Kick-off: small guarded quadcopter for indoor filming

We want a palm-sized quadcopter that a pilot flies by live video through rooms and near people. The buyers are freelance camera pilots and serious hobbyists who order from specialist web shops. They already own a camera, video transmitter and batteries, so we deliver everything else wired and ready. Plan for 300 a year. It is a middle-priced product: buyers pay for a clean picture, but they compare offers.

What it must carry and fit:
- Camera: a 19 mm cube with M2 side screws at mid height; some bodies are 20 mm wide. The pilot sets the tilt by hand, at least 15° up and down.
- Video transmitter: up to 34.5 x 34.5 x 15.3 mm, M2 holes on a 25.5 or 20 mm square, six-pin JST SH plug, 0.8 A from the battery.
- Battery: three cells, 720 mAh, 11.4 V nominal and 13.05 V full, XT30 plug, section up to 24 x 21 mm.
- An optional second radio receiver of 14 x 20 x 3.5 mm at the rear.

Camera, transmitter and battery together weigh up to 90 g.

Targets:
- No more than 140 x 140 mm in plan, to pass through furniture and fit a camera bag.
- No more than 65 g without the buyer's equipment.
- At least 5 minutes of gentle flight, and full thrust of at least one and a half times the flying weight.
- A flat wall must touch a guard before it touches a propeller or the camera. A guard must bear a 10 N knock.
- No propeller vibration visible in the picture. The camera may not nod more than 2° at full thrust.
- The motors stop if the 2.4 GHz radio link is lost.
- Owners replace propellers and broken frame parts themselves with small hand tools.

It flies in dry air only. Processes, suppliers and construction are open.

**Design reasoning**

**Lift first, because it sets the size**

At the limits of the brief the aircraft weighs 65 + 90 = 155 g, or 1.52 N. Everything starts from the propeller that can hold this up inside 140 mm.

The camera hangs between the two front propellers, so their guards need a gap of about 20 mm. With 63 mm propellers and 4 mm of guard outside each tip, the width is 71 + 20 + 71 = 162 mm, which is too large. With 45 mm propellers the guard rings are 53 mm across, the rotor axes stand 72.7 mm apart and the outline is 125.7 mm.

Four 45 mm discs have 0.00636 m² of area. Ideal hover power is 1.52^1.5 / √(2 x 1.2 x 0.00636) = 15 W. I assume that a third of the shaft power becomes lift at this scale and that the motors are 70% efficient. That makes 65 W, plus 9 W for video and 4 W for the electronics, or 6.84 A. Using 80% of 720 mAh gives 5.05 minutes. Propellers of 31 mm would need 45/31 times the lift power and fly under 4 minutes, so 45 mm stays.

The motor is a bought 1102 outrunner, 9,000 rpm/V, with the propeller pressed on its 1.5 mm shaft. It gives 1.06 mN m per amp: 3.2 mN m at its rated 3 A and 5.3 at the 5 A peak. At 60,000 rpm the peak is 33 W. A third of that lifts (11² x 2 x 1.2 x 0.00159)^⅓ = 0.77 N, so four lift 3.1 N, twice the weight. Hover is near 42,000 rpm and takes about 2.6 mN m, inside the rating. Two 1.5 x 4 x 2 mm ball bearings carry each shaft.

**Plates, and why not carbon**

At 300 a year I want no tooling for the large pieces, so the frame is flat plates cut on a router and joined by posts. Carbon laminate is the obvious sheet. It is much stiffer and stronger, and would allow a 1.5 mm guard. But it conducts: it screens a 2.4 GHz aerial lying on it, and a chafed motor lead can short to it. Phenolic laminate has neither fault, has nearly the same density and routs cleanly. I take it and pay in thickness and crash strength.

The main plate is 2.5 mm thick, with 5 mm arms running diagonally to the motors. At full thrust an arm sees 0.8 N at 36 mm from the hub, 29 N mm on a section of about 5 mm³, so 6 MPa. Thin rails join the arms and carry the receiver, aerial and capacitor.

The guard is one plate with four rings, 9 mm above. Deep ducts would shield fingers better, but four of them, 15 mm deep with 1 mm walls, weigh about 9 g in plastic, against 7 g for the rings, and still need a carrier. Each ring is 3.2 mm wide, or 2.75 mm beside the notches, and 2.5 mm thick, with 0.8 mm to the blade tips. I size it for a 12 N knock, where I estimate 80 MPa against the 100 that the laminate bears. That has to be tested.

Six turned aluminium posts, 3.5 mm across, join the two plates. M2 screws with a locking patch enter from both ends, so any plate can be replaced.

**Keeping the rotors out of the picture**

Hover shakes the frame at about 700 Hz. A soft mount under the camera alone would have only some 15 g to work against. If battery, transmitter and camera hang together, the same rubber force moves about 100 g and shakes it a seventh as much. So there is a separate pod: a floor, four posts, a top plate, and two cheeks for the camera. It stands on one moulded rubber cradle.

The cradle has four lobes screwed to the guard and four pads screwed to the pod floor, joined by beams 2.1 mm deep. No screw touches both sides. The screw heads under the pads dip 0.5 mm below the guard's upper face, so the guard is open there. Flanged aluminium bushes take the screws' clamping force, since rubber would creep under it. Softness has a price, which is nod. With EPDM at 90 Shore A I estimate 0.6° under the loaded pod, so 1.2° at twice the weight, for which I allow 1.5°, and a natural frequency near 36 Hz. A two-plate compression mould is simple enough for this volume.

The pod is 16 mm high inside. The transmitter hangs from the top plate on retaining washers 0.6 mm thick, which leaves 15.4 mm for a 15.3 mm body and keeps it off the 0.5 mm battery strap that passes under the plate. The strap is 10 mm stretch webbing with hook tape, and laps 17 mm round the largest pack.

The cheeks stand 20 mm apart. The camera pivots 12 mm under the top plate, and a 19 mm cube tilted 18° needs 9.5 (cos 18° + sin 18°) = 11.97 mm. Its heel swings down into a 20.6 mm notch between the front rings. The cheeks and the rear receiver tray are sintered PA12, which needs no mould and allows eyes, ribs and pegs in one piece. The cheeks press on the front posts and are 0.1 mm shorter than the gap between the plates, so the screws clamp metal and not nylon.

**Wiring**

One 37 mm board carries the flight controller and four motor controllers. It stands diamond-wise on silicone grommets, so each edge faces its motor and the three leads run straight in along the arm under cloth tape. The USB plug reaches it through the main plate. A 220 µF capacitor is soldered beside the battery pads and lies on the rear rail. The video harness rises through guard and pod floor in a slack loop, so that it doesn't tie the pod to the frame.

**Assembly and service**

Motors and board go on the main plate first and are soldered, then come receiver, posts and the guard with its two warning labels. The pod's base is built aside, lowered on and screwed down at its four lobes. The top plate, strap and propellers follow, with the propellers last, after the first power through a current limiter and the checks of the motors' directions and the radio stop. Every screw takes a 1.3 mm hexagon key; only the board's nuts need a spanner. Four screws release the pod from the guard. A new main plate means moving all the electronics across.

**Check against the brief**

- Plan size: met, 125.7 x 125.7 mm against 140 x 140.
- Own mass: to be confirmed by weighing. The design figure is 54 g, but the pieces and leads add up to about 60 g, before the chips on the board are counted.
- Flight time and thrust: 5.05 minutes and twice the weight on paper; to be tested.
- Wall contact: met. The rings stand 4 mm outside the blade tips and over 6 mm ahead of the camera body at any tilt. If the aircraft pitches nose-down by more than about 20°, the top plate's nose touches first and shields the camera.
- 10 N knock: to be tested.
- Camera tilt: met, 18° each way for the 19 mm cube, against 15°. A body 20 mm high reaches only 13°.
- Battery and second receiver: met. The strap laps 17 mm round a pack of 24 x 21 mm, and the tray is 16 x 22 x 4 mm inside for a receiver of 14 x 20 x 3.5 mm.
- Transmitter: to be tested with the largest body. It has only 0.1 mm to spare in height and 0.2 mm to the cheeks, and it covers the floor's window, so its harness must then be led round the floor's edge. The tolerances of post seats, posts and washers have to be added up first; if they exceed 0.1 mm, the long posts must grow.
- Vibration and nod: to be tested, also with a 20 mm wide camera, which has only 0.3 mm on each side in the guard's notch. The cradle's rear lobes also just touch the edge of the pod floor, which may pass on some vibration. They overlap it by about 0.1 mm, and must be cut back there before the mould is made.
- Stop on link loss: to be tested with the final settings.
- Owner repair: met for propellers, which are only pressed on, and for frame parts, with a 1.3 mm key and a 4 mm spanner; a broken cheek is best replaced together with its pressed-in post.
- Price: not costed. Parts, mould and labour at 300 a year have to be added up and compared with rival offers before release.

Weak spots: the rings are flat and the blade tips rise about 1.5 mm above them, so a finger from above can still reach a blade, and so can one from below. Grilles would soon use up the 0.05 minutes of flight that are to spare, and the trade flies without them. So each rear guard ring carries a yellow label, 2.2 mm wide and half a turn long, right beside the blades and behind the camera's view. It says in narrow capitals 1.6 mm high: "Keep fingers and faces away. Unplug battery before touching." Spare guards come with the same labels, and the printed manual in the box opens with the same warning. An arm alone breaks at about 14 N on its motor (100 MPa x 5 mm³ / 36 mm), well below what carbon would bear. The board relies on moving air: in still air at 45 °C I estimate its chips at about 130 °C against a limit of 125, so long bench sessions need a fan. That stays open: the board needs a heat spreader, which isn't in the model yet. There is no fuse; current is limited by the controllers' settings. These can't stop a short in the leads or the board, but a fuse that opens in flight would drop the aircraft. Each one therefore gets its first power through a current limiter, with the motors still, before it is sold. The limiter cuts off at 2 A; video takes 0.8 A and the electronics 5 V x 0.7 A / (0.9 x 11.4 V) = 0.34 A, so a sound aircraft stays near 1.1 A. The manual asks for the same after a crash or repair, and a limiter with XT30 plugs comes in the box for it.

design.py (build123d, millimetres) builds the pieces and their assembly, and ends with product, the parts list, where each made piece names the folder of its shop programs. Its other words: bodies: what moves as one, the first standing still; joins: how the copies of a body hold; joints: a tree, each at 0 in the pose drawn; flexible: thin and springy; cables: drawn only; order: each copy with the way it comes from, and how far; show: about six seconds of the product at work; flexes: a piece that bends as the hinge; in_place: wound, tied or threaded where it sits; yearly: how many are made in a year; spec: the ratings, loads, sizes and flows of such a product; drives: what moves each axis; tools: tool points with their payload; balances: it walks, flies, swims or balances. Part 1 of 2:

FILE: design.py
"""Cinematic whoop quadcopter as it is sold: camera, video transmitter and battery are the buyer's. The nose points to -y."""
import functools
import math

from build123d import *


# ---- Layout
OUTLINE = 125.7
RING_OD, RING_ID = 53, 46.6
ROTOR = (OUTLINE - RING_OD) / 2  # each rotor axis from the centre, in x and in y
INNER_POST = (20.6, 15)  # four posts under the cradle's lobes; two more stand on the side rails
FRONT_POST, REAR_POST = (7.75, -20.3), (21, 8.3)  # the pod's posts
STACK, SMALL_STACK = 25.5, 20  # standard hole squares of whoop boards and video transmitters
EAR = (12.7, 49.8)  # accessory holes in the guard

# ---- Screws and posts
M2, M2_PITCH, M2_CORE, M2_CLEAR = 2, 0.4, 1.6, 2.1
HEAD_D, HEAD_H, HEAD_KEY = 3.8, 1, 1.3  # wafer head with a hexagon socket
NUT_AF, NUT_H, LOCK_NUT_H = 4, 1.6, 2.2
POST_D, POST_CHAMFER = 3.5, 0.2
SHORT_POST_L = 9  # tapped right through; six carry the guard
LONG_POST_L, LONG_POST_THREAD = 16.5, 5.4  # four carry the top plate
POST_SEAT_D, POST_SEAT = 3.6, 0.5  # the long posts stand in these seats of the pod floor

# ---- Levels above the table
MAIN_T, PLATE_T, EDGE_BREAK = 2.5, 1.5, 0.25
GUARD_T = 2.5  # 1.5 in carbon; in phenolic laminate the rings need this much to bear a 12 N knock
CRADLE_H, POD_H = 3, LONG_POST_L - POST_SEAT
MAIN_Z = HEAD_H
DECK_Z = MAIN_Z + MAIN_T
GUARD_Z = DECK_Z + SHORT_POST_L
CRADLE_Z = GUARD_Z + GUARD_T
FLOOR_Z = CRADLE_Z + CRADLE_H
POD_Z = FLOOR_Z + PLATE_T
TOP_Z = POD_Z + POD_H

# ---- Main plate
PAD_D, ARM_W, RAIL_W, CROSS_RAIL, BOSS_D, WEB_R = 12.8, 5, 2.3, 29.65, 5.2, 1.4
MOTOR_PCD, SMALL_PCD, M14_CLEAR, RELIEF_D = 9, 6.6, 1.5, 3  # standard motor faces: 4 x M2 and 3 x M1.4
HUB_SIDE, HUB_WINDOW, HUB_WINDOW_R = 31, 20.5, 4  # diamond under the board, open for the USB plug
SHELF_W, SHELF_D = 14, 7  # the front rail widens under the receiver

# ---- Guard plate; outlines are (x, y, corner radius) of the +x half, and for the guard's opening only of its +y quarter
BRIDGE_X, BRIDGE_R = 38.7, 2
SLOT_X, SLOT_W, SLOT_L = 32.1, 4.5, 20.6
LABEL_W, LABEL_T = 2.2, 0.1  # warning labels, on the flat of the rear rings
CROSSBAR_Y, NOTCH_X, NOTCH_R, EAR_Y, EAR_R, EAR_BLEND = 32.2, 10.3, 2, 52.2, 2.6, 4  # the camera's heel swings in the front notch
GUARD_OPENING = [(10.8, 27.3, 2), (12.6, 20.8, 8), (16.6, 15.6, 4), (17.8, 11.4, 2.5), (27.5, 11, 1.5)]

# ---- Pod plates
TOP_OUTLINE = [(5, -54.8, 20), (13.4, -53.2, 3.6), (11.6, -46.6, 3), (7.8, -40.4, 12), (7.8, -24.4, 3), (10.7, -21.6, 2), (10.9, -17, 2),
               (15, -15.6, 2.5), (18.6, -9.8, 5), (24.6, 9.6, 3), (9.6, 19, 4)]
NOSE_WINDOW = [(7.8, -50, 3), (4, -39.4, 1.6)]
NECK_WINDOW = [(4.7, -34.6, 1.6), (4.7, -24.6, 3)]
SPINE_SLOT = [(2.8, -16.6, 1.2), (2.8, 11.5, 1.2)]
STRAP_WINDOW = [(5.8, -11, 1.05), (8, -11, 1.05), (8, -7.7, 1.6), (13.4, -8.2, 1.6), (17.9, 5.6, 1.5), (13.6, 8.2, 1.5), (8, 7.7, 1.6), (8, 11, 1.05), (5.8, 11, 1.05)]
FLOOR_OUTLINE = [(12.2, -23.3, 3), (16, -15.2, 3), (15.8, -11.2, 2), (20, -9, 3), (24.4, 9.2, 2.7), (16, 13.2, 4), (13, 20, 3)]
FLOOR_WINDOW = [(7.5, -16.6, 3), (10, -10.4, 2), (15.2, -5, 3), (15.2, 9.4, 1.5), (10.4, 9.8, 2), (8.6, 13.7, 2)]  # its +x half
RECESS_D, RECESS = 4.4, 0.6  # for the heads of the video transmitter's screws
SPACER_D, SPACER_T = 4.5, 0.6  # keeps its screw in the plate, and a transmitter of 34.5 x 34.5 x 15.3 off the strap

# ---- Pod cradle
LOBE_D, LOBE_H, SEAT_D, PAD_POD_D = 7.4, 3.4, 4.7, 6
BUSH_D, BUSH_L, FLANGE_D, FLANGE_T, BUSH_SQUEEZE = 3.2, 2, 4.5, 0.5, 0.2  # the screws clamp through these, and not through rubber
BUSH_H, BUSH_HOLE = BUSH_L + FLANGE_T, 3  # the rubber grips each bush
PILOT, PILOT_LUG_W = (17.2, REAR_POST[1]), 3  # two pegs of the cradle locate the floor
BEAM_Z, BEAM_H, FRONT_BEAM_W, SIDE_BEAM_W = 0.5, 2.1, 5.6, 3.6
POD_SWAY = 1.5  # degrees each way

# ---- Camera cheeks: (y, height above the pod floor, corner radius)
CAMERA_W, CHEEK_T, CHEEK_BEVEL = 20, 2.4, 1.1  # takes cameras 19 to 20 wide
CHEEK_H, CHEEK_TOP = POD_H - 0.1, 15  # the screws clamp the posts, and not the nylon
EYE_D, EYE_H, EYE_NECK, EYE_LEAD = 5.7, 3, 3.4, 0.3
EYE_BORE, EYE_REAMED = 3.4, 3.45  # as sintered, and as sized for a press fit on the post
CHEEK_OUTLINE = [(-17.6, 0, 0), (-17.6, EYE_H, 0.8), (-28.6, EYE_H, 3), (-27, 10.6, 3), (-17.6, 10.6, 1), (-17.6, CHEEK_H, 0), (-22, CHEEK_H, 0), (-22, 13.4, 1), (-25.8, 13.4, 1),
                 (-25.8, CHEEK_H, 0), (-28, CHEEK_H, 0), (-29.2, CHEEK_TOP, 0), (-46, CHEEK_TOP, 8), (-52, 12.8, 2), (-52, 5, 3), (-47, 0.5, 4), (-29.2, 0.5, 0), (-28, 0, 0)]
RIB_FROM, RIB_KNEE = -33, -29  # the rib that runs inside the cheek to its upper eye
CAMERA_PIVOT = (-44.3, 4)  # standard micro camera, 19 x 19, M2 at mid height: 12 under the top plate, so that a body 19 deep tilts 18 degrees each way, and one 10 deep 30
SPARE_PIVOT, PIVOT_D, PIVOT_SEAT_D, PIVOT_SEAT = (-42, 8.6), 2.3, 4, 0.4  # the upper hole is for lower cameras
CAMERA_HOLES, CAMERA_HOLE_D = [(-49, 11), (-44.3, 11.7), (-38.7, 8.5), (-40.3, 5.3)], 1.6
CHEEK_WINDOW, CHEEK_WINDOW_D = (-34, 6), 4
PEG, PEG_D, PEG_L, PEG_HOLE = (11.2, -20.3), 1.6, 1.2, 1.8  # clocks the cheek in the floor

# ---- Rear tray
TRAY_W, TRAY_FRONT, TRAY_REAR, TRAY_Z, TRAY_H, TRAY_WALL, TRAY_FLOOR, TRAY_R = 18.8, 35, 59.8, 9.3, 5, 1.4, 1, 2.5
TRAY_NOTCH, TRAY_PORT, TRAY_EAR_D, TRAY_BOSS = (6, 8), (3, 2.8), 4.6, 1.6

# ---- Battery strap; its turns are circles (x, z, radius; negative is clockwise). Round a pack of 24 x 21 it closes with a lap of 17, or 27 stretched
STRAP_W, STRAP_T, STRAP_TIP_R, STRAP_SLOPE, STRAP_TIP_X = 10, 0.5, 4, 10, -23
STRAP_Z, SEAM_X, SEAM_PLY = TOP_Z - STRAP_T / 2, 6, STRAP_T + 0.02  # its end lies doubled for 11 behind the eye, and is box-stitched there
SEAM_TURN, SLOT_TURN, FOLD = (12.3, STRAP_Z + 1.7, -1.7), (-12.5, STRAP_Z + 1.45, -1.45), (18.2, 40.3, 1.3)
LOWER_CREST, UPPER_CREST = (4.2, -12), (10.6, 9.6)  # (x, radius) at the top of each slope
FASTENER_T, HOOK_L, TAB_L, TAB_T, STITCH_IN, STITCH_W = 0.6, 29, 30, 0.5, 1.2, 0.4
LOOP_WIRE, LOOP_W, LOOP_H, LOOP_R, LOOP_AT, LOOP_LEAN = 1.4, 13, 4, 1.7, (10.6, 38.4), 14  # standard ring for 10 mm webbing

# ---- Motor 1102, from its mounting face
BELL_D, BELL_Z, BELL_TOP, BELL_WALL, BOSS_MOTOR_D, PROP_SEAT = 13.6, 3.2, 6.7, 0.4, 3.2, 8.7
LEG_W, LEG_H, TUBE_D, TUBE_H = 3.6, 2.8, 4.8, 5.8
STATOR_D, STATOR_H, STATOR_Z, TEETH, TOOTH_W = 11, 2, 3.7, 9, 0.8
POLES, AIR_GAP, SPOKES, SPOKE_W = 12, 0.2, 4, 0.9
SHAFT_D, SHAFT_TOP = 1.5, 13.6
BEARING_D, BEARING_H, BEARING_Z = 4, 2, (0.8, 3.8)  # 681XZZ

# ---- Propeller, from its seat; blade rows are (radius, trailing y, leading y, trailing z, leading z, camber, thickness)
PROP_D, BLADES, HUB_D, HUB_H, HUB_BORE = 45, 3, 4.5, 5.3, 1.49  # a press fit on the 1.5 mm shaft
BLADE_ROWS = [(0, -1.3, 1.4, 0.8, 2.7, 0, 1.1), (3.5, -0.9, 4.2, 0.6, 3.2, 0.2, 0.9), (7.5, -0.2, 7.6, 0.5, 3.8, 0.4, 0.7), (11.5, 0.2, 9, 0.8, 4.1, 0.5, 0.6),
              (15.5, 0.4, 8.9, 1.3, 4.2, 0.5, 0.5), (19.5, 0.2, 7.8, 1.9, 4.2, 0.4, 0.45), (23.5, 0, 6.4, 2.6, 4.2, 0.3, 0.4)]
BLADE_EDGE, TIP_CHORD = 0.25, 6.6
LEADING_EDGE = [(18, 8.4), (13, 9.1), (8, 7.9), (4.6, 5.4), (2.6, 2.9), (1, 1.5)]
TRAILING_EDGE = [(1, -1.3), (6, -0.4), (14, 0.4)]

# ---- Control board, in its own axes; it stands diamond-wise on the standard hole square
BOARD_W, BOARD_T, BOARD_CORNER, BOARD_CORNER_R, BOARD_HOLE, BOARD_TURN = 37, 1, 7, 2, 3, 45
GROMMET_D, GROMMET_LOW, GROMMET_HIGH = 4.4, 1.9, 1.6
BOARD_Z = DECK_Z + NUT_H + GROMMET_LOW
EDGE_PADS, PHASE_PITCH, PHASE_HOLE = 17, 3.2, 0.9  # three lead holes on each edge, facing their motor
BATTERY_PADS, BATTERY_HOLE = [(6.5, 14.9), (14.9, 6.5)], 1.6  # plus, minus
CAP_PADS, CAP_HOLE = [(9.2, 15.5), (15.5, 9.2)], 0.8
RX_PADS, RX_HOLE = [(-EDGE_PADS, -5.4 - 1.35 * k) for k in range(4)], 0.6
SOCKET_AT, SOCKET = (7.4, 0), (2.9, 8, 4.25)  # JST SH BM06B
PLUG, PLUG_GRIP = (2, 7, 5), 0.04  # JST SHR-06V

# ---- Other electrics
LEAD_D, SIGNAL_D, RX_LEAD_D, BATTERY_LEAD_D, COAX_D = 0.8, 0.7, 0.8, 2.3, 1.1
LEAD_BEND = 2.5
WRAP_FROM, WRAP_TO, WRAP_W, WRAP_H, WRAP_T = EDGE_PADS + 3 * LEAD_BEND, 43, 4.4, 1.4, 0.25  # along the arm, from the centre
RX, RX_Y = (17.6, 8.4, 4.6), -26.7
TIE_W, TIE_T, TIE_HEAD = 2.5, 0.8, (4.6, 2.6, 4.2)
AERIAL_D, AERIAL_FROM, AERIAL_TO, AERIAL_X = 2.2, -16, 26, 33.4
TAPE_Y, TAPE_W, TAPE_T = -11.5, 7, 0.2
CAP_D, CAP_L, CAP_PITCH, CAP_WIRE, CAP_Y, CAP_Z = 6.3, 11, 2.5, 0.6, 23.5, 7.2
CAP_PAD_W, CAP_PAD_T = 5, 1
XT30, XT30_PITCH, XT30_AT, XT30_LEAN, XT30_BACK = (10.2, 5.2, 10.5), 5, (0.8, 33, 30.6), 16, 18  # Amass XT30U-M
CUP_D, CUP_L, SLEEVE_L, SLEEVE_T = 2.6, 2, 7, 0.35  # solder cups, and the heat-shrink over them

UP = (Align.CENTER, Align.CENTER, Align.MIN)
DOWN = (Align.CENTER, Align.CENTER, Align.MAX)
FROM_BELOW = Rot(180, 0, 0)


def pair(p):
    return [(p[0], p[1]), (-p[0], p[1])]


def four(p):
    return pair(p) + pair((p[0], -p[1]))


def turned(p, angle):
    c, s = math.cos(math.radians(angle)), math.sin(math.radians(angle))
    return (p[0] * c - p[1] * s, p[0] * s + p[1] * c, *p[2:])


def both_sides(half):
    return half + [(-x, y, r) for x, y, r in reversed(half)]


def rounded(corners):
    """A face through corners (x, y, radius)."""
    with BuildSketch(mode=Mode.PRIVATE) as face:
        ring = [c[:2] for c in corners]
        clockwise = sum(a[0] * b[1] - a[1] * b[0] for a, b in zip(ring, ring[1:] + ring[:1])) < 0
        Polygon(*(ring[::-1] if clockwise else ring), align=None)
        for x, y, r in corners:
            if r:
                fillet(face.vertices().sort_by_distance((x, y, 0))[0], r)
    return face.sketch


def corners_of(plate):
    """The upright edges at which a plate's outline kinks."""
    ends, found = [(e.position_at(t), e.tangent_at(t)) for e in plate.faces().sort_by(Axis.Z)[0].edges() for t in (0, 1)], []
    for edge in plate.edges().filter_by(Axis.Z):
        ways = [way for at, way in ends if math.dist((at.X, at.Y), (edge.center().X, edge.center().Y)) < 1e-5]
        if len(ways) == 2 and ways[0].cross(ways[1]).length > 0.02:
            found.append(edge)
    return found


def top_edges(plate):
    """The edges of the upper face that the chamfer mill breaks: the outline and the windows."""
    face = plate.faces().sort_by(Axis.Z)[-1]
    return [e for w in face.wires() if w.length > 20 for e in w.edges()]


ROTORS = [(ROTOR, -ROTOR), (-ROTOR, -ROTOR), (-ROTOR, ROTOR), (ROTOR, ROTOR)]
ROTOR_NAMES = ["front left", "front right", "rear right", "rear left"]
ARM_ANGLES = [-45, -135, 135, 45]
SENSES = [1, -1, 1, -1]  # anticlockwise from above is 1: props out
BLADE_ANGLES = [33, 53, 20, 54]
LOBES = four(INNER_POST)
SIDE_POSTS = pair((ROTOR, 0))
POD_POSTS = pair(FRONT_POST) + pair(REAR_POST)
STACK_HOLES = four((STACK / 2, STACK / 2))
BOARD_SCREWS = [turned(p, BOARD_TURN) for p in STACK_HOLES]
MOTOR_HOLES = [turned((MOTOR_PCD / 2, 0), 90 * k) for k in range(4)]
PHASE_PADS = [[turned((EDGE_PADS, PHASE_PITCH * k), a - BOARD_TURN) for k in (-1, 0, 1)] for a in ARM_ANGLES]


# ---- Laminate plates

def make_main_plate():
    with BuildPart() as plate:
        with BuildSketch():
            for angle in (45, -45):
                Rectangle(2 * math.hypot(ROTOR, ROTOR), ARM_W, rotation=angle)
            with Locations(*SIDE_POSTS):
                Rectangle(RAIL_W, 2 * ROTOR)
            with Locations((0, CROSS_RAIL), (0, -CROSS_RAIL)):
                Rectangle(2 * CROSS_RAIL, RAIL_W)
            with Locations((0, -CROSS_RAIL - RAIL_W / 2 + SHELF_D / 2)):
                Rectangle(SHELF_W, SHELF_D)
            RectangleRounded(HUB_SIDE, HUB_SIDE, (HUB_SIDE - STACK) / 2, rotation=BOARD_TURN)
            with Locations(*LOBES, *SIDE_POSTS):
                Circle(BOSS_D / 2)
            RectangleRounded(HUB_WINDOW, HUB_WINDOW, HUB_WINDOW_R, rotation=BOARD_TURN, mode=Mode.SUBTRACT)
        extrude(amount=MAIN_T)
        fillet([e for e in corners_of(plate) if min(math.dist(p, (e.center().X, e.center().Y)) for p in ROTORS) > MOTOR_PCD / 2], WEB_R)
        with Locations(*ROTORS):
            Cylinder(PAD_D / 2, MAIN_T, align=UP)
        fillet(corners_of(plate), WEB_R)
        chamfer(top_edges(plate.part), EDGE_BREAK)
        with Locations(*LOBES, *SIDE_POSTS, *BOARD_SCREWS):
            Hole(M2_CLEAR / 2)
        with Locations(*ROTORS):
            Hole(RELIEF_D / 2)
            with Locations(*MOTOR_HOLES):
                Hole(M2_CLEAR / 2)
        with BuildSketch():
            for x, y in ROTORS:  # the inner M1.4 hole runs into its M2 neighbour as a keyhole
                with Locations(Location((x, y), 180 * (x > 0))):
                    with PolarLocations(SMALL_PCD / 2, 3):
                        Circle(M14_CLEAR / 2)
                    with Locations(((SMALL_PCD + MOTOR_PCD) / 4, 0)):
                        Rectangle((MOTOR_PCD - SMALL_PCD) / 2, M14_CLEAR)
        extrude(amount=MAIN_T, mode=Mode.SUBTRACT)
    return plate.part


def make_guard_plate():
    opening = rounded(both_sides(GUARD_OPENING + [(x, -y, r) for x, y, r in reversed(GUARD_OPENING)]))
    with BuildPart() as plate:
        with BuildSketch() as outline:
            with Locations(*ROTORS):
                Circle(RING_OD / 2)
            Rectangle(2 * BRIDGE_X, 2 * CROSSBAR_Y)
            with Locations(*pair(((NOTCH_X + ROTOR) / 2, 0))):
                Rectangle(ROTOR - NOTCH_X, 2 * EAR_Y)
            with Locations((0, ROTOR + CROSSBAR_Y), (0, -ROTOR - CROSSBAR_Y)):
                Rectangle(2 * NOTCH_X, 2 * ROTOR, mode=Mode.SUBTRACT)
            for spot, radius in (((NOTCH_X, EAR_Y), EAR_R), ((NOTCH_X, CROSSBAR_Y), NOTCH_R), ((BRIDGE_X, ROTOR - RING_OD / 2), BRIDGE_R)):
                fillet([outline.vertices().sort_by_distance((*p, 0))[0] for p in four(spot)], radius)
            with Locations(*ROTORS):
                Circle(RING_ID / 2, mode=Mode.SUBTRACT)
            with Locations(*pair((SLOT_X, 0))):
                RectangleRounded(SLOT_W, SLOT_L, 1.5, mode=Mode.SUBTRACT)
        extrude(amount=GUARD_T)
        fillet(corners_of(plate), EAR_BLEND)
        extrude(opening, GUARD_T, mode=Mode.SUBTRACT)
        chamfer(top_edges(plate.part), EDGE_BREAK)
        with Locations(*LOBES, *SIDE_POSTS, *four(EAR)):
            Hole(M2_CLEAR / 2)
    return plate.part


def make_top_plate():
    outline = rounded(both_sides(TOP_OUTLINE))
    windows = [rounded(both_sides(w)) for w in (NOSE_WINDOW, NECK_WINDOW, SPINE_SLOT)]
    windows += [rounded([(side * x, y, r) for x, y, r in STRAP_WINDOW]) for side in (1, -1)]
    with BuildPart() as plate:
        extrude(outline, PLATE_T)
        for window in windows:
            extrude(window, PLATE_T, mode=Mode.SUBTRACT)
        chamfer(top_edges(plate.part), EDGE_BREAK)
        with Locations(*POD_POSTS, *four((SMALL_STACK / 2, SMALL_STACK / 2))):
            Hole(M2_CLEAR / 2)
        with Locations(*[(*p, PLATE_T) for p in STACK_HOLES]):
            CounterBoreHole(M2_CLEAR / 2, RECESS_D / 2, RECESS)
    return plate.part


def make_pod_floor():
    outline, window = rounded(both_sides(FLOOR_OUTLINE)), rounded(both_sides(FLOOR_WINDOW))
    with BuildPart() as plate:
        extrude(outline, PLATE_T)
        extrude(window, PLATE_T, mode=Mode.SUBTRACT)
        chamfer(top_edges(plate.part), EDGE_BREAK)
        with Locations(*STACK_HOLES):
            Hole(M2_CLEAR / 2)
        with Locations(*[(*p, PLATE_T) for p in POD_POSTS]):
            CounterBoreHole(M2_CLEAR / 2, POST_SEAT_D / 2, POST_SEAT)
        with Locations(*pair(PEG), *pair(PILOT)):
            Hole(PEG_HOLE / 2)
    return plate.part


# ---- Posts

def make_short_post():
    with BuildPart() as post:
        Cylinder(POST_D / 2, SHORT_POST_L, align=UP)
        chamfer(post.edges().filter_by(GeomType.CIRCLE), POST_CHAMFER)
        Hole(M2 / 2)
    return post.part


def make_long_post():
    with BuildPart() as post:
        Cylinder(POST_D / 2, LONG_POST_L, align=UP)
        chamfer(post.edges().filter_by(GeomType.CIRCLE), POST_CHAMFER)
        Hole(M2_CORE / 2)
        with Locations((0, 0, LONG_POST_THREAD / 2), (0, 0, LONG_POST_L - LONG_POST_THREAD / 2)):
            Cylinder(M2 / 2, LONG_POST_THREAD, mode=Mode.SUBTRACT)  # M2 in each end
    return post.part


# ---- Polymer pieces

def make_pod_cradle():
    """Four lobes stand on the guard, four pads carry the pod, and soft beams that touch neither plate lie between them."""
    front_lobe, grip = (INNER_POST[0], -INNER_POST[1]), BUSH_L + BUSH_SQUEEZE
    beams = [(FRONT_POST, front_lobe, FRONT_BEAM_W), (front_lobe, REAR_POST, SIDE_BEAM_W), (REAR_POST, INNER_POST, SIDE_BEAM_W), ((0, FRONT_POST[1]), FRONT_POST, SIDE_BEAM_W)]
    with BuildPart() as cradle:
        with BuildSketch(Plane.XY.offset(BEAM_Z)):
            for a, b, width in beams:
                for p, q in zip(pair(a), pair(b)):
                    SlotCenterPoint(((p[0] + q[0]) / 2, (p[1] + q[1]) / 2), q, width)
        extrude(amount=BEAM_H)
        with Locations(*LOBES):
            Cylinder(LOBE_D / 2, LOBE_H, align=UP)
        fillet(cradle.edges().group_by(Axis.Z)[-1], 0.4)
        with Locations(*ROTORS):
            Cylinder(RING_ID / 2, LOBE_H, align=UP, mode=Mode.SUBTRACT)  # the lobes keep the rings' gap from the blade tips
        with Locations(*[(*p, CRADLE_H) for p in POD_POSTS]):
            Cylinder(PAD_POD_D / 2, grip, align=DOWN)
        with BuildSketch(Plane.XY.offset(CRADLE_H)):
            with Locations(*pair(((PILOT[0] + REAR_POST[0]) / 2, PILOT[1]))):
                SlotCenterToCenter(REAR_POST[0] - PILOT[0], PILOT_LUG_W)
        extrude(amount=-grip)
        with Locations(*[(*p, CRADLE_H) for p in pair(PILOT)]):
            Cylinder(PEG_HOLE / 2, PEG_L, align=UP)
        chamfer(cradle.edges().group_by(Axis.Z)[-1], 0.3)
        with Locations(*[(*p, grip) for p in LOBES]):
            Cylinder(SEAT_D / 2, LOBE_H, align=UP, mode=Mode.SUBTRACT)
        with Locations(*[(*p, CRADLE_H - grip) for p in POD_POSTS]):
            Cylinder(SEAT_D / 2, CRADLE_H, align=DOWN, mode=Mode.SUBTRACT)  # seats of the pod's bushes
        with Locations(*LOBES, *POD_POSTS):
            Hole(BUSH_HOLE / 2)
    return cradle.part


def make_cradle_bush():
    with BuildPart() as bush:
        Cylinder(BUSH_D / 2, BUSH_L, align=UP)
        chamfer(bush.edges().group_by(Axis.Z)[0], POST_CHAMFER)
        with Locations((0, 0, BUSH_L)):
            Cylinder(FLANGE_D / 2, FLANGE_T, align=UP)
        Hole(M2_CLEAR / 2)
    return bush.part


@functools.cache
def make_left_cheek():
    inside = Plane.YZ.offset(CAMERA_W / 2)
    outline = inside * rounded(CHEEK_OUTLINE)
    with BuildPart() as cheek:
        extrude(outline, CHEEK_T, dir=(1, 0, 0))
        chamfer([e for e in cheek.faces().sort_by(Axis.X)[-1].edges() if e.center().Y < -30], CHEEK_BEVEL)
        with BuildSketch(Plane.XY.offset(CHEEK_H - EYE_H)):
            Polygon((CAMERA_W / 2, RIB_FROM), (CAMERA_W / 2, FRONT_POST[1]), FRONT_POST, (FRONT_POST[0], RIB_KNEE), align=None)
        extrude(amount=CHEEK_TOP - CHEEK_H + EYE_H)
        for z in (0, CHEEK_H - EYE_H):  # the post runs through both eyes, from plate to plate
            with BuildSketch(Plane.XY.offset(z)):
                with Locations(FRONT_POST):
                    Circle(EYE_D / 2)
                    Rectangle(CAMERA_W / 2 - FRONT_POST[0] + 0.5, EYE_NECK, align=(Align.MIN, Align.CENTER))
            extrude(amount=EYE_H)
        with Locations((*FRONT_POST, CHEEK_H)):
            CounterSinkHole(EYE_BORE / 2, EYE_BORE / 2 + EYE_LEAD, counter_sink_angle=90)
        with Locations((*FRONT_POST, EYE_H)):
            Cone(EYE_BORE / 2, EYE_BORE / 2 + EYE_LEAD, EYE_LEAD, align=DOWN, mode=Mode.SUBTRACT)
        with Locations(PEG):
            Cylinder(PEG_D / 2, PEG_L, align=DOWN)
        with BuildSketch(inside):
            with Locations(CAMERA_PIVOT, SPARE_PIVOT):
                Circle(PIVOT_D / 2)  # the camera's M2 side screw
            with Locations(*CAMERA_HOLES):
                Circle(CAMERA_HOLE_D / 2)
            with Locations(CHEEK_WINDOW):
                Circle(CHEEK_WINDOW_D / 2)
        extrude(amount=CHEEK_T, mode=Mode.SUBTRACT)
        with BuildSketch(inside.offset(CHEEK_T)):
            with Locations(CAMERA_PIVOT, SPARE_PIVOT):
                Circle(PIVOT_SEAT_D / 2)
        extrude(amount=-PIVOT_SEAT, mode=Mode.SUBTRACT)
    return cheek.part


def make_right_cheek():
    return mirror(make_left_cheek(), Plane.YZ)


def make_rear_tray():
    length = TRAY_REAR - TRAY_FRONT
    with BuildPart() as tray:
        with BuildSketch():
            with Locations((0, TRAY_FRONT + length / 2)):
                RectangleRounded(TRAY_W, length, TRAY_R)
        extrude(amount=TRAY_H)
        with BuildSketch():
            with Locations((0, EAR[1])):
                SlotCenterToCenter(2 * EAR[0], TRAY_EAR_D)
        extrude(amount=GUARD_Z - TRAY_Z)
        with BuildSketch(Plane.XY.offset(TRAY_FLOOR)):
            with Locations((0, TRAY_FRONT + length / 2)):
                RectangleRounded(TRAY_W - 2 * TRAY_WALL, length - 2 * TRAY_WALL, TRAY_R - TRAY_WALL)
        extrude(amount=TRAY_H, mode=Mode.SUBTRACT)
        with BuildSketch():
            with Locations((0, TRAY_FRONT + TRAY_WALL + TRAY_NOTCH[1] / 2)):
                RectangleRounded(*TRAY_NOTCH, 1, mode=Mode.ADD)  # way for the satellite receiver's lead
        extrude(amount=TRAY_FLOOR, mode=Mode.SUBTRACT)
        with Locations(*[(*p, TRAY_FLOOR) for p in pair((TRAY_W / 2 - TRAY_R - TRAY_PORT[0] / 2, TRAY_REAR))]):
            Box(TRAY_PORT[0], 3 * TRAY_WALL, TRAY_PORT[1], align=UP, mode=Mode.SUBTRACT)  # aerial ports
        with Locations(*pair(EAR)):
            Cylinder(TRAY_EAR_D / 2, TRAY_BOSS, align=DOWN)  # room for over two diameters of thread
            Hole(M2_CORE / 2)
    return tray.part


def on_slope(x, radius, lift):
    """A turn that touches the strap's lower slope, or a line that lies lift above it."""
    slope = math.radians(STRAP_SLOPE)
    return (x, SLOT_TURN[1] + (x - SLOT_TURN[0]) * math.tan(slope) + (lift - SLOT_TURN[2] - abs(radius)) / math.cos(slope), radius)


# From the sewn end round the wire loop, under the top plate, up through its slot and the loop, and back over itself to the tip
STRAP_RUN = [(SEAM_X, STRAP_Z + SEAM_PLY, 0), (*SEAM_TURN[:2], -SEAM_TURN[2] - SEAM_PLY), (*LOOP_AT, -(LOOP_WIRE + STRAP_T) / 2), SEAM_TURN, SLOT_TURN,
             on_slope(*LOWER_CREST, 0), FOLD, *(on_slope(*turn, STRAP_T + 2 * FASTENER_T) for turn in (UPPER_CREST, (STRAP_TIP_X, 0)))]


def strap_runs():
    """The strap's straight runs, as (from, to, heading) on its middle line."""
    runs = []
    for (x0, z0, r0), (x1, z1, r1) in zip(STRAP_RUN, STRAP_RUN[1:]):
        heading = math.atan2(z1 - z0, x1 - x0) - math.asin((r1 - r0) / math.hypot(x1 - x0, z1 - z0))
        nx, nz = math.sin(heading), -math.cos(heading)
        runs.append(((x0 + r0 * nx, z0 + r0 * nz), (x1 + r1 * nx, z1 + r1 * nz), heading))
    return runs


def strap_layer(runs, *sides):
    """The section of a layer that follows these runs, between two distances to the left of the middle line."""
    with BuildSketch(mode=Mode.PRIVATE) as section:
        with BuildLine():
            ends = []
            for side in sides:
                shifted = [[(x - side * math.sin(h), z + side * math.cos(h)) for x, z in (a, b)] for a, b, h in runs]
                lines = [Line(a, b) for a, b in shifted]
                for before, after in zip(lines, lines[1:]):
                    TangentArc(before @ 1, after @ 0, tangent=before % 1)
                ends.append((shifted[0][0], shifted[-1][1]))
            for a, b in zip(*ends):
                Line(a, b)
        make_face()
    return Plane.XZ * section.sketch


def tip_outline(length, inset=0):
    """The shape of a tape that is sewn on the strap's rounded tip, which is the origin."""
    half = STRAP_W / 2 - inset
    return rounded([(inset, -half, STRAP_TIP_R - inset), (length - inset, -half, 0), (length - inset, half, 0), (inset, half, STRAP_TIP_R - inset)])


def make_battery_strap():
    section = strap_layer(strap_runs(), -STRAP_T / 2, STRAP_T / 2)
    with BuildPart() as strap:
        extrude(section, STRAP_W / 2, both=True)
        fillet(strap.edges().filter_by(lambda e: abs(e.length - STRAP_T) < 1e-3).group_by(Axis.X)[0], STRAP_TIP_R)
    return strap.part


def make_pile_tape():
    """The soft half of the fastener: it lines the strap from the slot round the fold, as far as the hooks."""
    *runs, (crest, tip, heading) = strap_runs()[STRAP_RUN.index(SLOT_TURN):]
    end = tuple(t + (c - t) * (HOOK_L + 1) / math.dist(crest, tip) for c, t in zip(crest, tip))
    section = strap_layer(runs + [(crest, end, heading)], STRAP_T / 2, STRAP_T / 2 + FASTENER_T)
    with BuildPart() as tape:
        extrude(section, STRAP_W / 2, both=True)
    return tape.part


def make_hook_tape():
    outline = tip_outline(HOOK_L)
    with BuildPart() as tape:
        extrude(outline, FASTENER_T)
    return tape.part


def make_strap_tab():
    """It stiffens the tip; one seam runs round through tab, strap and hook tape."""
    outline, seam = tip_outline(TAB_L), tip_outline(TAB_L, STITCH_IN) - tip_outline(TAB_L, STITCH_IN + STITCH_W)
    with BuildPart() as tab:
        extrude(outline, TAB_T)
        extrude(Plane.XY.offset(TAB_T) * seam, TAB_T / 3, dir=(0, 0, -1), mode=Mode.SUBTRACT)
    return tab.part


def make_strap_loop():
    """A closed wire rectangle; the strap's eye covers its weld."""
    with BuildPart() as loop:
        with BuildLine() as path:
            FilletPolyline((0, 0, 0), (0, LOOP_W / 2, 0), (0, LOOP_W / 2, LOOP_H), (0, 0, LOOP_H), radius=LOOP_R)
        with BuildSketch(Plane.XZ):
            Circle(LOOP_WIRE / 2)
        sweep(path=path.line)
        mirror(about=Plane.XZ)
    return loop.part


# ---- Propellers

def under_blade(side):
    """All that lies under a blade's upper (1) or lower (-1) surface."""
    sections = []
    for x, y0, y1, z0, z1, camber, thick in BLADE_ROWS:
        stretch = math.hypot(1, (z1 - z0) / (y1 - y0))
        arc = []
        for part in (-0.2, 0.5, 1.2):
            belly = 4 * part * (1 - part)
            half = stretch * (BLADE_EDGE + (thick - BLADE_EDGE) * belly) / 2
            arc.append(Vector(x, y0 + part * (y1 - y0), z0 + part * (z1 - z0) + camber * belly + side * half))
        feet = [Vector(x, p.Y, -3) for p in (arc[2], arc[0])]
        sections.append(Wire([Edge.make_spline(arc, parameters=[0, 0.5, 1]), Edge.make_line(arc[2], feet[0]), Edge.make_line(*feet), Edge.make_line(feet[1], arc[0])]))
    return Solid.make_loft(sections)


@functools.cache
def make_propeller_ccw():
    tip, corner = (PROP_D / 2, 0), (math.sqrt(PROP_D ** 2 / 4 - TIP_CHORD ** 2), TIP_CHORD)
    back, face = under_blade(1), under_blade(-1)
    with BuildPart() as blade:
        with BuildSketch():
            with BuildLine():
                Spline(*TRAILING_EDGE, tip)
                RadiusArc(tip, corner, -PROP_D / 2)
                Spline(corner, *LEADING_EDGE)
                Line(LEADING_EDGE[-1], TRAILING_EDGE[0])
            make_face()
        extrude(amount=HUB_H, dir=(0, 0, 1))
        add(back, mode=Mode.INTERSECT)
        add(face, mode=Mode.SUBTRACT)
    with BuildPart() as prop:
        Cylinder(HUB_D / 2, HUB_H, align=UP)
        fillet(prop.edges().group_by(Axis.Z)[-1], 0.3)
        with PolarLocations(0, BLADES):
            add(blade.part)
        with Locations(FROM_BELOW):
            CounterSinkHole(HUB_BORE / 2, HUB_BORE / 2 + 0.3)
    return prop.part


def make_propeller_cw():
    return mirror(make_propeller_ccw(), Plane.XZ)


# ---- Control board

def make_control_board():
    edge, cut = BOARD_W / 2, BOARD_W / 2 - BOARD_CORNER
    outline = rounded([(*turned(p, 90 * k), BOARD_CORNER_R) for k in range(4) for p in ((edge, cut), (cut, edge))])
    with BuildPart() as board:
        extrude(outline, BOARD_T)
        for spots, d in ((STACK_HOLES, BOARD_HOLE), (sum(PHASE_PADS, []), PHASE_HOLE), (BATTERY_PADS, BATTERY_HOLE), (CAP_PADS, CAP_HOLE), (RX_PADS, RX_HOLE)):
            with Locations(*spots):
                Hole(d / 2)
    return board.part


def on_board(p, z):
    return (*turned(p, BOARD_TURN), BOARD_Z + z)


# ---- The motor's parts

def make_motor_base():
    with BuildPart() as base:
        with BuildSketch():
            for angle in (0, 90):
                SlotCenterToCenter(MOTOR_PCD, LEG_W, rotation=angle)
        extrude(amount=LEG_H)
        fillet(corners_of(base), 1)
        Cylinder(TUBE_D / 2, TUBE_H, align=UP)
        with Locations(*MOTOR_HOLES):
            Hole(M2 / 2)
        Hole(BEARING_D / 2 - 0.4)
        Cylinder(BEARING_D / 2, BEARING_Z[0] + BEARING_H, align=UP, mode=Mode.SUBTRACT)
        with Locations((0, 0, BEARING_Z[1])):
            Cylinder(BEARING_D / 2, BEARING_H, align=UP, mode=Mode.SUBTRACT)
    return base.part


@functools.cache
def make_motor_stator():
    with BuildPart() as stator:
        with BuildSketch(Plane.XY.offset(STATOR_Z)):
            Circle(STATOR_D / 2)
            Circle(STATOR_D / 2 - 0.4, mode=Mode.SUBTRACT)
            with PolarLocations(STATOR_D / 2, TEETH, 180 / TEETH):
                Rectangle(2, 0.8, mode=Mode.SUBTRACT)  # slot mouths
            with PolarLocations((STATOR_D + TUBE_D) / 4, TEETH):
                Rectangle((STATOR_D - TUBE_D) / 2 - 0.3, TOOTH_W)
            Circle(TUBE_D / 2 + 0.45)
            Circle(TUBE_D / 2, mode=Mode.SUBTRACT)
        extrude(amount=STATOR_H)
    return stator.part


def make_motor_windings():
    iron, inner, outer = make_motor_stator(), TUBE_D / 2 + 0.5, STATOR_D / 2 - 0.55
    with BuildPart() as coils:
        for k in range(TEETH):
            with BuildSketch(Plane(turned((inner, 0, STATOR_Z + STATOR_H / 2), 360 / TEETH * k), turned((0, 1, 0), 360 / TEETH * k), turned((1, 0, 0), 360 / TEETH * k))):
                SlotOverall(STATOR_H + 1.2, TOOTH_W + 1.1, rotation=90)
            extrude(amount=outer - inner)
        with BuildSketch(Plane.XY.offset(STATOR_Z - 0.7)):
            Circle(inner + 1)
            Circle(inner + 0.2, mode=Mode.SUBTRACT)  # the turns that link the coils
        extrude(amount=0.4)
        add(iron, mode=Mode.SUBTRACT)
    return coils.part


def make_motor_bearing():
    with BuildPart() as bearing:
        Cylinder(BEARING_D / 2, BEARING_H, align=UP)
        Hole(SHAFT_D / 2 + 0.02)
        for z in (0, BEARING_H - 0.1):
            with BuildSketch(Plane.XY.offset(z)):
                Circle(BEARING_D / 2 - 0.35)
                Circle(SHAFT_D / 2 + 0.35, mode=Mode.SUBTRACT)  # shields
            extrude(amount=0.1, mode=Mode.SUBTRACT)
    return bearing.part


def make_motor_bell():
    rim, boss = BELL_D / 2, BOSS_MOTOR_D / 2
    with BuildPart() as bell:
        with BuildSketch(Plane.XZ):
            Polygon((0, BELL_TOP), (rim - 0.6, BELL_TOP - 0.3), (rim - 0.6, BELL_TOP - 0.05), (0, BELL_TOP + 0.9), align=None)
        revolve(axis=Axis.Z)
        with BuildSketch():
            for k in range(SPOKES // 2):
                Rectangle(BELL_D, SPOKE_W, rotation=360 / SPOKES * k)
        extrude(amount=PROP_SEAT, mode=Mode.INTERSECT)
        with BuildSketch(Plane.XZ):
            Polygon((rim - BELL_WALL, BELL_Z), (rim, BELL_Z), (rim, BELL_TOP - 0.3), (rim - 0.3, BELL_TOP), (rim - 0.9, BELL_TOP), (rim - 0.9, BELL_TOP - 0.6), (rim - BELL_WALL, BELL_TOP - 0.6), align=None)
            Polygon((SHAFT_D / 2, TUBE_H + 0.05), (boss - 0.5, TUBE_H + 0.05), (boss, BELL_TOP - 0.3), (boss, PROP_SEAT), (SHAFT_D / 2, PROP_SEAT), align=None)
        revolve(axis=Axis.Z)
        Hole(SHAFT_D / 2)
    return bell.part


def make_motor_magnets():
    bore = STATOR_D / 2 + AIR_GAP
    with BuildPart() as magnets:
        with BuildSketch(Plane.XY.offset(BELL_Z + 0.2)):
            Circle(BELL_D / 2 - BELL_WALL)
            Circle(bore, mode=Mode.SUBTRACT)
            with PolarLocations(bore, POLES):
                Rectangle(1.1, 0.5, mode=Mode.SUBTRACT)  # twelve poles on their bed of glue
        extrude(amount=BELL_TOP - BELL_Z - 0.8)
    return magnets.part


def make_motor_shaft():
    with BuildPart() as shaft:
        with Locations((0, 0, 0.1)):
            Cylinder(SHAFT_D / 2, SHAFT_TOP - 0.1, align=UP)
        chamfer(shaft.edges().group_by(Axis.Z)[-1], 0.15)
    return shaft.part


def make_motor_collar():
    with BuildPart() as collar:
        with Locations((0, 0, BEARING_Z[0] - 0.05)):
            Cylinder(SHAFT_D / 2 + 0.45, 0.6, align=DOWN)
        Hole(SHAFT_D / 2)
    return collar.part


# ---- Other bought parts

def wafer_screw(length):
    with BuildPart() as screw:
        Cylinder(HEAD_D / 2, HEAD_H, align=UP)
        fillet(screw.edges().group_by(Axis.Z)[-1], 0.25)
        Cylinder(M2 / 2, length, align=DOWN)
        chamfer(screw.edges().group_by(Axis.Z)[0], 0.2)
        with BuildSketch(Plane.XY.offset(HEAD_H)):
            RegularPolygon(HEAD_KEY / 2, 6, major_radius=False)
        extrude(amount=-0.9, mode=Mode.SUBTRACT)
    return screw.part


def make_motor_screw():
    return wafer_screw(5)


def make_frame_screw():
    return wafer_screw(6)


def make_cradle_screw():
    return wafer_screw(8)


def make_board_screw():
    return wafer_screw(12)


def make_transmitter_screw():
    return wafer_screw(4)


def make_tray_screw():
    return wafer_screw(7)


def make_transmitter_spacer():
    with BuildPart() as spacer:
        Cylinder(SPACER_D / 2, SPACER_T, align=DOWN)
        Hole(M2 / 2)
    return spacer.part


def make_board_nut():
    with BuildPart() as nut:
        with BuildSketch():
            RegularPolygon(NUT_AF / 2, 6, major_radius=False)
            Circle(M2 / 2, mode=Mode.SUBTRACT)
        extrude(amount=NUT_H)
    return nut.part


def make_lock_nut():
    with BuildPart() as nut:
        add(make_board_nut())
        with Locations((0, 0, NUT_H)):
            Cone(NUT_AF / 2 - 0.1, NUT_AF / 2 - 0.4, LOCK_NUT_H - NUT_H, align=UP)  # holds the nylon ring
        Hole(M2 / 2)
    return nut.part


def make_board_grommet():
    with BuildPart() as grommet:
        Cylinder(GROMMET_D / 2, GROMMET_LOW, align=DOWN)
        with Locations((0, 0, BOARD_T)):
            Cylinder(GROMMET_D / 2, GROMMET_HIGH, align=UP)
        fillet(grommet.edges().group_by(Axis.Z)[0] + grommet.edges().group_by(Axis.Z)[-1], 0.4)
        Cylinder(BOARD_HOLE / 2, BOARD_T, align=UP)
        Hole(M2 / 2)
    return grommet.part


def make_capacitor():
    """It lies behind the board, and its legs reach under the board into their holes."""
    with BuildPart() as cap:
        with Locations(Plane((0, CAP_Y, CAP_Z), z_dir=(0, 1, 0))):
            Cylinder(CAP_D / 2, CAP_L, align=UP)
        fillet(cap.edges().filter_by(GeomType.CIRCLE), 0.5)
        for pad in CAP_PADS:
            x, y, top = on_board(pad, BOARD_T + 0.4)
            start, low = (math.copysign(CAP_PITCH / 2, x), CAP_Y + 0.5, CAP_Z), BOARD_Z - 1.6
            with BuildLine() as leg:
                FilletPolyline(start, (start[0], CAP_Y - 0.8, CAP_Z), (x, CAP_Y - 2.8, low), (x, y, low), (x, y, top), radius=0.8)
            with BuildSketch(Plane(start, z_dir=(0, -1, 0))):
                Circle(CAP_WIRE / 2)
            sweep(path=leg.line)
    return cap.part


def make_capacitor_pad():
    """Double-sided foam on the rear rail, so that the capacitor doesn't shake on its legs."""
    with BuildPart() as pad:
        Box(CAP_PAD_W, RAIL_W, CAP_PAD_T, align=UP)
        with Locations(Plane((0, 0, CAP_Z - DECK_Z), z_dir=(0, 1, 0))):
            Cylinder(CAP_D / 2, RAIL_W, mode=Mode.SUBTRACT)
    return pad.part


def make_battery_plug():
    w, t, h = XT30
    section = rounded([(-w / 2, -t / 2, 0.5), (w / 2, -t / 2, 2), (w / 2, t / 2, 2), (-w / 2, t / 2, 0.5)])  # round at one end, for polarity
    mouth = Plane.XY.offset(h) * rounded([(0.6 - w / 2, 0.6 - t / 2, 0.3), (w / 2 - 0.6, 0.6 - t / 2, 1.5), (w / 2 - 0.6, t / 2 - 0.6, 1.5), (0.6 - w / 2, t / 2 - 0.6, 0.3)])
    with BuildPart() as plug:
        extrude(section, h)
        extrude(mouth, -6, mode=Mode.SUBTRACT)
        with Locations(*[(0, side * t / 2, z) for side in (1, -1) for z in (2.2, 3.4)]):
            Box(w - 4, 0.5, 0.6, mode=Mode.SUBTRACT)  # finger grips
        with Locations(*[(*p, h - 6) for p in pair((XT30_PITCH / 2, 0))]):
            Cylinder(1, 5, align=UP)  # pins
        with Locations(*pair((XT30_PITCH / 2, 0))):
            Cylinder(CUP_D / 2, CUP_L, align=DOWN)
    return plug.part


def make_plus_sleeve():
    """Shrunk over a solder cup, from the plug's body down onto the lead's insulation."""
    bore = [(CUP_D / 2 - 0.02, 0), (CUP_D / 2 - 0.02, -CUP_L - 0.5), (BATTERY_LEAD_D / 2, -CUP_L - 1.5), (BATTERY_LEAD_D / 2, -SLEEVE_L)]
    with BuildPart() as sleeve:
        with BuildSketch(Plane.XZ):
            Polygon(*bore, *[(r + SLEEVE_T, z) for r, z in reversed(bore)], align=None)
        revolve(axis=Axis.Z)
    return sleeve.part


def make_minus_sleeve():
    return make_plus_sleeve()


def make_video_socket():
    with BuildPart() as socket:
        Box(*SOCKET, align=UP)
        with Locations((0, 0, 1)):
            Box(PLUG[0] - PLUG_GRIP, PLUG[1] - PLUG_GRIP, PLUG[2], align=UP, mode=Mode.SUBTRACT)
    return socket.part


def make_video_plug():
    with BuildPart() as plug:
        Box(*PLUG, align=UP)
        with Locations((0, 0, PLUG[2])):
            Box(SOCKET[0], SOCKET[1], 1.2, align=DOWN)
    return plug.part


def make_receiver():
    with BuildPart() as receiver:
        Box(*RX, align=UP)
        fillet(receiver.edges(), 1)
    return receiver.part


def make_receiver_tie():
    with BuildPart() as tie:
        with BuildSketch(Plane.YZ):
            with Locations((0, (RX[2] - MAIN_T) / 2)):
                RectangleRounded(RX[1] + 2 * TIE_T, RX[2] + MAIN_T + 2 * TIE_T, 1.3)
                RectangleRounded(RX[1], RX[2] + MAIN_T, 0.3, mode=Mode.SUBTRACT)
        extrude(amount=TIE_W / 2, both=True)
        with BuildSketch(Plane.XZ.offset(RX[1] / 2)):
            with Locations((0, RX[2] + TIE_T - TIE_HEAD[2] / 2 - 0.4)):
                RectangleRounded(TIE_HEAD[0], TIE_HEAD[2], 0.8)
        extrude(amount=TIE_HEAD[1])
    return tie.part


def make_aerial():
    with BuildPart() as aerial:
        with Locations(Plane((0, AERIAL_FROM, 0), z_dir=(0, 1, 0))):
            Cylinder(AERIAL_D / 2, AERIAL_TO - AERIAL_FROM, align=UP)
        fillet(aerial.edges().filter_by(GeomType.CIRCLE), 0.6)
    return aerial.part


def make_aerial_tape():
    """Wound round the side rail and the aerial."""
    inner, rail, top = AERIAL_X - AERIAL_D / 2, ROTOR + RAIL_W / 2, DECK_Z + AERIAL_D
    band = [Plane.XZ * rounded([(inner - t, top + t, AERIAL_D / 2 + t), (inner - t, DECK_Z - 0.6, 1), (ROTOR - RAIL_W / 2 - t, MAIN_Z - t, 0), (rail + t, MAIN_Z - t, 0),
                                (rail + t, DECK_Z + t, 0), (AERIAL_X + 0.8, top + t, 1)]) for t in (TAPE_T, 0)]
    with BuildPart() as tape:
        extrude(band[0], TAPE_W / 2, both=True)
        extrude(band[1], TAPE_W / 2, both=True, mode=Mode.SUBTRACT)
    return tape.part


def make_warning_label():
    """It covers the outer half of a guard ring, between the broken edges."""
    middle = (RING_OD + RING_ID) / 4
    with BuildPart() as label:
        with BuildSketch():
            Circle(middle + LABEL_W / 2)
            Circle(middle - LABEL_W / 2, mode=Mode.SUBTRACT)
            Rectangle(RING_OD, RING_OD, align=(Align.MAX, Align.CENTER), mode=Mode.SUBTRACT)
        extrude(amount=LABEL_T)
    return label.part


def make_lead_wrap():
    """Cloth tape over a motor's three leads, stuck to the arm on each side of them."""
    arch = [Plane.YZ.offset(WRAP_FROM) * rounded(both_sides([(WRAP_W / 2 - 2 * t, 0, 0), (WRAP_W / 2 - 0.4 - t, WRAP_H - t, 0.8 - t)])) for t in (0, WRAP_T)]
    with BuildPart() as wrap:
        extrude(arch[0], WRAP_TO - WRAP_FROM, dir=(1, 0, 0))
        extrude(arch[1], WRAP_TO - WRAP_FROM, dir=(1, 0, 0), mode=Mode.SUBTRACT)
    return wrap.part

# ---- Places

MOTORS = [Location((*p, DECK_Z)) for p in ROTORS]
SPUN = [m * Rot(0, 0, a) for m, a in zip(MOTORS, BLADE_ANGLES)]
BOARD_PLACE = Location((0, 0, BOARD_Z), (0, 0, BOARD_TURN))
XT30_PLACE = Location(XT30_AT) * Rot(-XT30_BACK, 0, 0) * Rot(0, XT30_LEAN, 0)
TIP_PLACE = Location((STRAP_TIP_X, 0, STRAP_RUN[-1][1]), (0, -STRAP_SLOPE, 0))
SOCKET_PLACE = BOARD_PLACE * Location((*SOCKET_AT, BOARD_T))
FREE_PLUG_PLACE = Location((0, 13.5, POD_Z + PLUG[0] / 2)) * Rot(90, 0, 0) * Rot(0, 0, 90) * Location((0, 0, -PLUG[2] + 1))  # it lies on the pod floor until the buyer's transmitter takes it

if __name__ == "__main__":
    bush, lock_nut, transmitter_screw, spacer = make_cradle_bush(), make_lock_nut(), make_transmitter_screw(), make_transmitter_spacer()
    short_post, long_post, nut, grommet, video_plug, wrap = make_short_post(), make_long_post(), make_board_nut(), make_board_grommet(), make_video_plug(), make_lead_wrap()
    motor_screw, frame_screw, cradle_screw, board_screw, tray_screw = make_motor_screw(), make_frame_screw(), make_cradle_screw(), make_board_screw(), make_tray_screw()
    base, stator, windings, bearing = make_motor_base(), make_motor_stator(), make_motor_windings(), make_motor_bearing()
    bell, magnets, shaft, collar = make_motor_bell(), make_motor_magnets(), make_motor_shaft(), make_motor_collar()
    ccw, cw, warning_label = make_propeller_ccw(), make_propeller_cw(), make_warning_label()
    assembly = Compound(children=[
        Location((0, 0, MAIN_Z)) * make_main_plate(),  # Main plate-1
        Location((0, 0, GUARD_Z)) * make_guard_plate(),  # Guard plate-1
        *[Location((*p, CRADLE_Z), (0, 0, a)) * warning_label for p, a in zip(ROTORS[2:], ARM_ANGLES[2:])],  # Warning label
        *[Location((*p, DECK_Z)) * short_post for p in LOBES + SIDE_POSTS],  # Short post
        Location((0, 0, TRAY_Z)) * make_rear_tray(),  # Rear tray-1
        Location((0, 0, CRADLE_Z)) * make_pod_cradle(),  # Pod cradle-1
        Location((0, 0, FLOOR_Z)) * make_pod_floor(),  # Pod floor-1
        *[Location((*p, CRADLE_Z)) * bush for p in LOBES],  # Cradle bush
        *[Location((*p, FLOOR_Z)) * FROM_BELOW * bush for p in POD_POSTS],  # Cradle bush
        *[Location((*p, POD_Z - POST_SEAT)) * long_post for p in POD_POSTS],  # Long post
        Location((0, 0, POD_Z)) * make_left_cheek(),  # Left cheek-1
        Location((0, 0, POD_Z)) * make_right_cheek(),  # Right cheek-1
        Location((0, 0, TOP_Z)) * make_top_plate(),  # Top plate-1
        Location((0, 0, 0)) * make_battery_strap(),  # Battery strap-1
        Location((0, 0, 0)) * make_pile_tape(),  # Pile tape-1
        TIP_PLACE * Location((0, 0, -STRAP_T / 2 - FASTENER_T)) * make_hook_tape(),  # Hook tape-1
        TIP_PLACE * Location((0, 0, STRAP_T / 2)) * make_strap_tab(),  # Strap tab-1
        Location((LOOP_AT[0], 0, LOOP_AT[1]), (0, LOOP_LEAN, 0)) * make_strap_loop(),  # Strap loop-1
        *[m * base for m in MOTORS],  # Motor base
        *[m * stator for m in MOTORS],  # Motor stator
        *[m * windings for m in MOTORS],  # Motor windings
        *[m * Location((0, 0, z)) * bearing for z in BEARING_Z for m in MOTORS],  # Motor bearing
        *[m * bell for m in SPUN],  # Motor bell
        *[m * magnets for m in SPUN],  # Motor magnets
        *[m * shaft for m in SPUN],  # Motor shaft
        *[m * collar for m in SPUN],  # Motor collar
        *[m * Location((0, 0, PROP_SEAT)) * ccw for m in SPUN[0::2]],  # Propeller CCW
        *[m * Location((0, 0, PROP_SEAT)) * cw for m in SPUN[1::2]],  # Propeller CW
        *[Location((x + u, y + v, MAIN_Z)) * FROM_BELOW * motor_screw for x, y in ROTORS for u, v in MOTOR_HOLES],  # Motor screw
        *[Location((*p, MAIN_Z)) * FROM_BELOW * frame_screw for p in LOBES + SIDE_POSTS],  # Frame screw
        *[Location((*p, CRADLE_Z)) * frame_screw for p in SIDE_POSTS],  # Frame screw
        *[Location((*p, TOP_Z + PLATE_T)) * frame_screw for p in POD_POSTS],  # Frame screw
        *[Location((*p, CRADLE_Z + BUSH_H)) * cradle_screw for p in LOBES],  # Cradle screw
        *[Location((*p, FLOOR_Z - BUSH_H)) * FROM_BELOW * cradle_screw for p in POD_POSTS],  # Cradle screw
        *[Location((*p, TOP_Z + PLATE_T - RECESS)) * transmitter_screw for p in STACK_HOLES],  # Transmitter screw
        *[Location((*p, TOP_Z)) * spacer for p in STACK_HOLES],  # Transmitter spacer
        *[Location((*p, CRADLE_Z)) * tray_screw for p in pair(EAR)],  # Tray screw
        BOARD_PLACE * make_control_board(),  # Control board-1
        *[Location((*p, MAIN_Z)) * FROM_BELOW * board_screw for p in BOARD_SCREWS],  # Board screw
        *[Location((*p, DECK_Z)) * nut for p in BOARD_SCREWS],  # Board nut
        *[Location((*p, BOARD_Z + BOARD_T + GROMMET_HIGH)) * lock_nut for p in BOARD_SCREWS],  # Lock nut
        *[Location((*p, BOARD_Z)) * grommet for p in BOARD_SCREWS],  # Board grommet
        Location((0, 0, 0)) * make_capacitor(),  # Capacitor-1
        Location((0, CROSS_RAIL, DECK_Z)) * make_capacitor_pad(),  # Capacitor pad-1
        XT30_PLACE * make_battery_plug(),  # Battery plug-1
        XT30_PLACE * Location((-XT30_PITCH / 2, 0, 0)) * make_plus_sleeve(),  # Plus sleeve-1
        XT30_PLACE * Location((XT30_PITCH / 2, 0, 0)) * make_minus_sleeve(),  # Minus sleeve-1
        SOCKET_PLACE * make_video_socket(),  # Video socket-1
        SOCKET_PLACE * Location((0, 0, 1)) * video_plug,  # Video plug-1
        FREE_PLUG_PLACE * video_plug,  # Video plug-2
        Location((0, RX_Y, DECK_Z)) * make_receiver(),  # Receiver-1
        Location((0, RX_Y, DECK_Z)) * make_receiver_tie(),  # Receiver tie-1
        Location((AERIAL_X, 0, DECK_Z + AERIAL_D / 2)) * make_aerial(),  # Aerial-1
        Location((0, TAPE_Y, 0)) * make_aerial_tape(),  # Aerial tape-1
        *[Location((0, 0, DECK_Z), (0, 0, a)) * wrap for a in ARM_ANGLES],  # Lead wrap
    ])


# ---- Cable ways

def lead(d, finish, *points):
    """A wire on the motor frame through (point, direction) pairs."""
    return {"d": d, "finish": finish, "through": [[p[2] if len(p) > 2 else "frame", list(p[0]), list(p[1])] for p in points]}


def placed(place, *p):
    return tuple((place * Location(p)).position)


def motor_lead(angle, k):
    """From the windings, between two legs of the base, along the arm under the tape, and in a slack loop into the board from above, where it is soldered."""
    axis, low, top, side = math.hypot(ROTOR, ROTOR), DECK_Z + LEAD_D / 2 + 0.05, BOARD_Z + BOARD_T, k * (LEAD_D + 0.1)
    way = [((axis - 3.7, side, DECK_Z + STATOR_Z - 0.8), (-1, 0, -0.8)), ((WRAP_TO + 0.5, side, low), (-1, 0, 0)), ((WRAP_FROM, side, low), (-1, 0, 0)),
           ((EDGE_PADS + 2 * LEAD_BEND, 1.3 * side, low + LEAD_BEND), (0, 0.2 * k, 1)), ((EDGE_PADS + 2 * LEAD_BEND, 1.7 * side, top), (0, 0.25 * k, 1)),
           ((EDGE_PADS + LEAD_BEND, 0.8 * k * PHASE_PITCH, top + LEAD_BEND), (-1, 0.3 * k, 0)), ((EDGE_PADS, k * PHASE_PITCH, top), (0, 0, -1))]
    return lead(LEAD_D, "black rubber", *[(turned(p, angle), turned(d, angle)) for p, d in way])


def battery_lead(pad, finish):
    x, y, z = on_board(pad, BOARD_T)
    cup = math.copysign(XT30_PITCH / 2, x)
    up = tuple(Vector(placed(XT30_PLACE, 0, 0, 1)) - Vector(XT30_AT))
    return lead(BATTERY_LEAD_D, finish, ((x, y, z), (0, 0.6, 1)), ((1.4 * cup - 2.2, 23.6, 16.4), (-0.1 * x - 0.15, 1, 0.75)),
                (placed(XT30_PLACE, cup, 0, -SLEEVE_L), up), (placed(XT30_PLACE, cup, 0, -CUP_L), up))


def receiver_lead(k, finish):
    """The four lie one over the other round their turn, then fan out and enter the board from above."""
    (x, y, top), z = on_board(RX_PADS[k], BOARD_T), DECK_Z + 1 + k * (RX_LEAD_D + 0.1)
    return lead(RX_LEAD_D, finish, ((-RX[0] / 2, RX_Y - 1.5, z), (-1, 0, 0)), ((-13.8, RX_Y - 1.5, z + 0.4), (-1, 0, 0.2)), ((-17.4, -24.8, z + 1.8), (0, 1, 0.3)), ((-14, -21.4, z + 3.6), (1, 0.4 - 0.2 * k, 0.3)),
                ((x - 1.8, y - 1.8, top + LEAD_BEND + 0.3 * k), (1, 1, 0)), ((x, y, top), (0, 0, -1)))


def video_lead(k, finish):
    """It makes a slack loop in the floor's window, long enough to reach round to the transmitter's socket."""
    pin = 2.5 - k
    return lead(SIGNAL_D, finish, (placed(SOCKET_PLACE, 0, pin, 1 + PLUG[2]), (0, 0, 1)), ((5.4 - pin, 0.2 + 0.3 * pin, FLOOR_Z - 0.1), (0, -1, 0)), ((2.4 - pin, -6.4, POD_Z + 0.9), (-0.9, 0, 1), "pod"),
                ((-pin, -2.7, POD_Z + 3.7), (0, 1, 0), "pod"), (placed(FREE_PLUG_PLACE, 0, pin, PLUG[2]), (0, 1, 0), "pod"))


def copies(name, numbers):
    return [f"{name}-{n}" for n in numbers]


def wafer(length, grams, pitch=M2_PITCH, kind="screw", locking=", with locking patch"):
    return {"bought": f"wafer-head {kind} M2 x {length}, 1.3 mm hexagon socket{locking}", "material": "steel", "finish": "blackened steel", "grams": grams,
            "threads": [{"male": True, "d": M2, "pitch": pitch, "from": [0, 0, 0], "to": [0, 0, -length]}]}


def aluminium_nut(name, grams):
    return {"bought": name, "material": "aluminium", "finish": "aluminium", "grams": grams, "threads": [{"male": False, "d": M2, "pitch": M2_PITCH, "from": [0, 0, 0], "to": [0, 0, NUT_H]}]}


def post_piece(folder, *threads):
    return {"folder": folder, "material": "aluminium 6061-T6", "finish": "aluminium",
            "threads": [{"male": False, "d": M2, "pitch": M2_PITCH, "from": [0, 0, a], "to": [0, 0, b]} for a, b in threads]}


CARBON = {"material": "phenolic laminate", "finish": "#26272b plastic"}
NYLON = {"material": "PA12", "finish": "#1a1a1d plastic"}
MOTOR = "brushless outrunner motor 1102, 9000 KV, 11.4 V, 3 A rated, 5 A peak, shaft 1.5"
SLEEVE = {"bought": "heat-shrink tube 3.2 mm, polyolefin", "material": "polyolefin", "grams": 0.03, "flexible": True}
HARNESS = "video harness, JST SH 6-pin plugs"
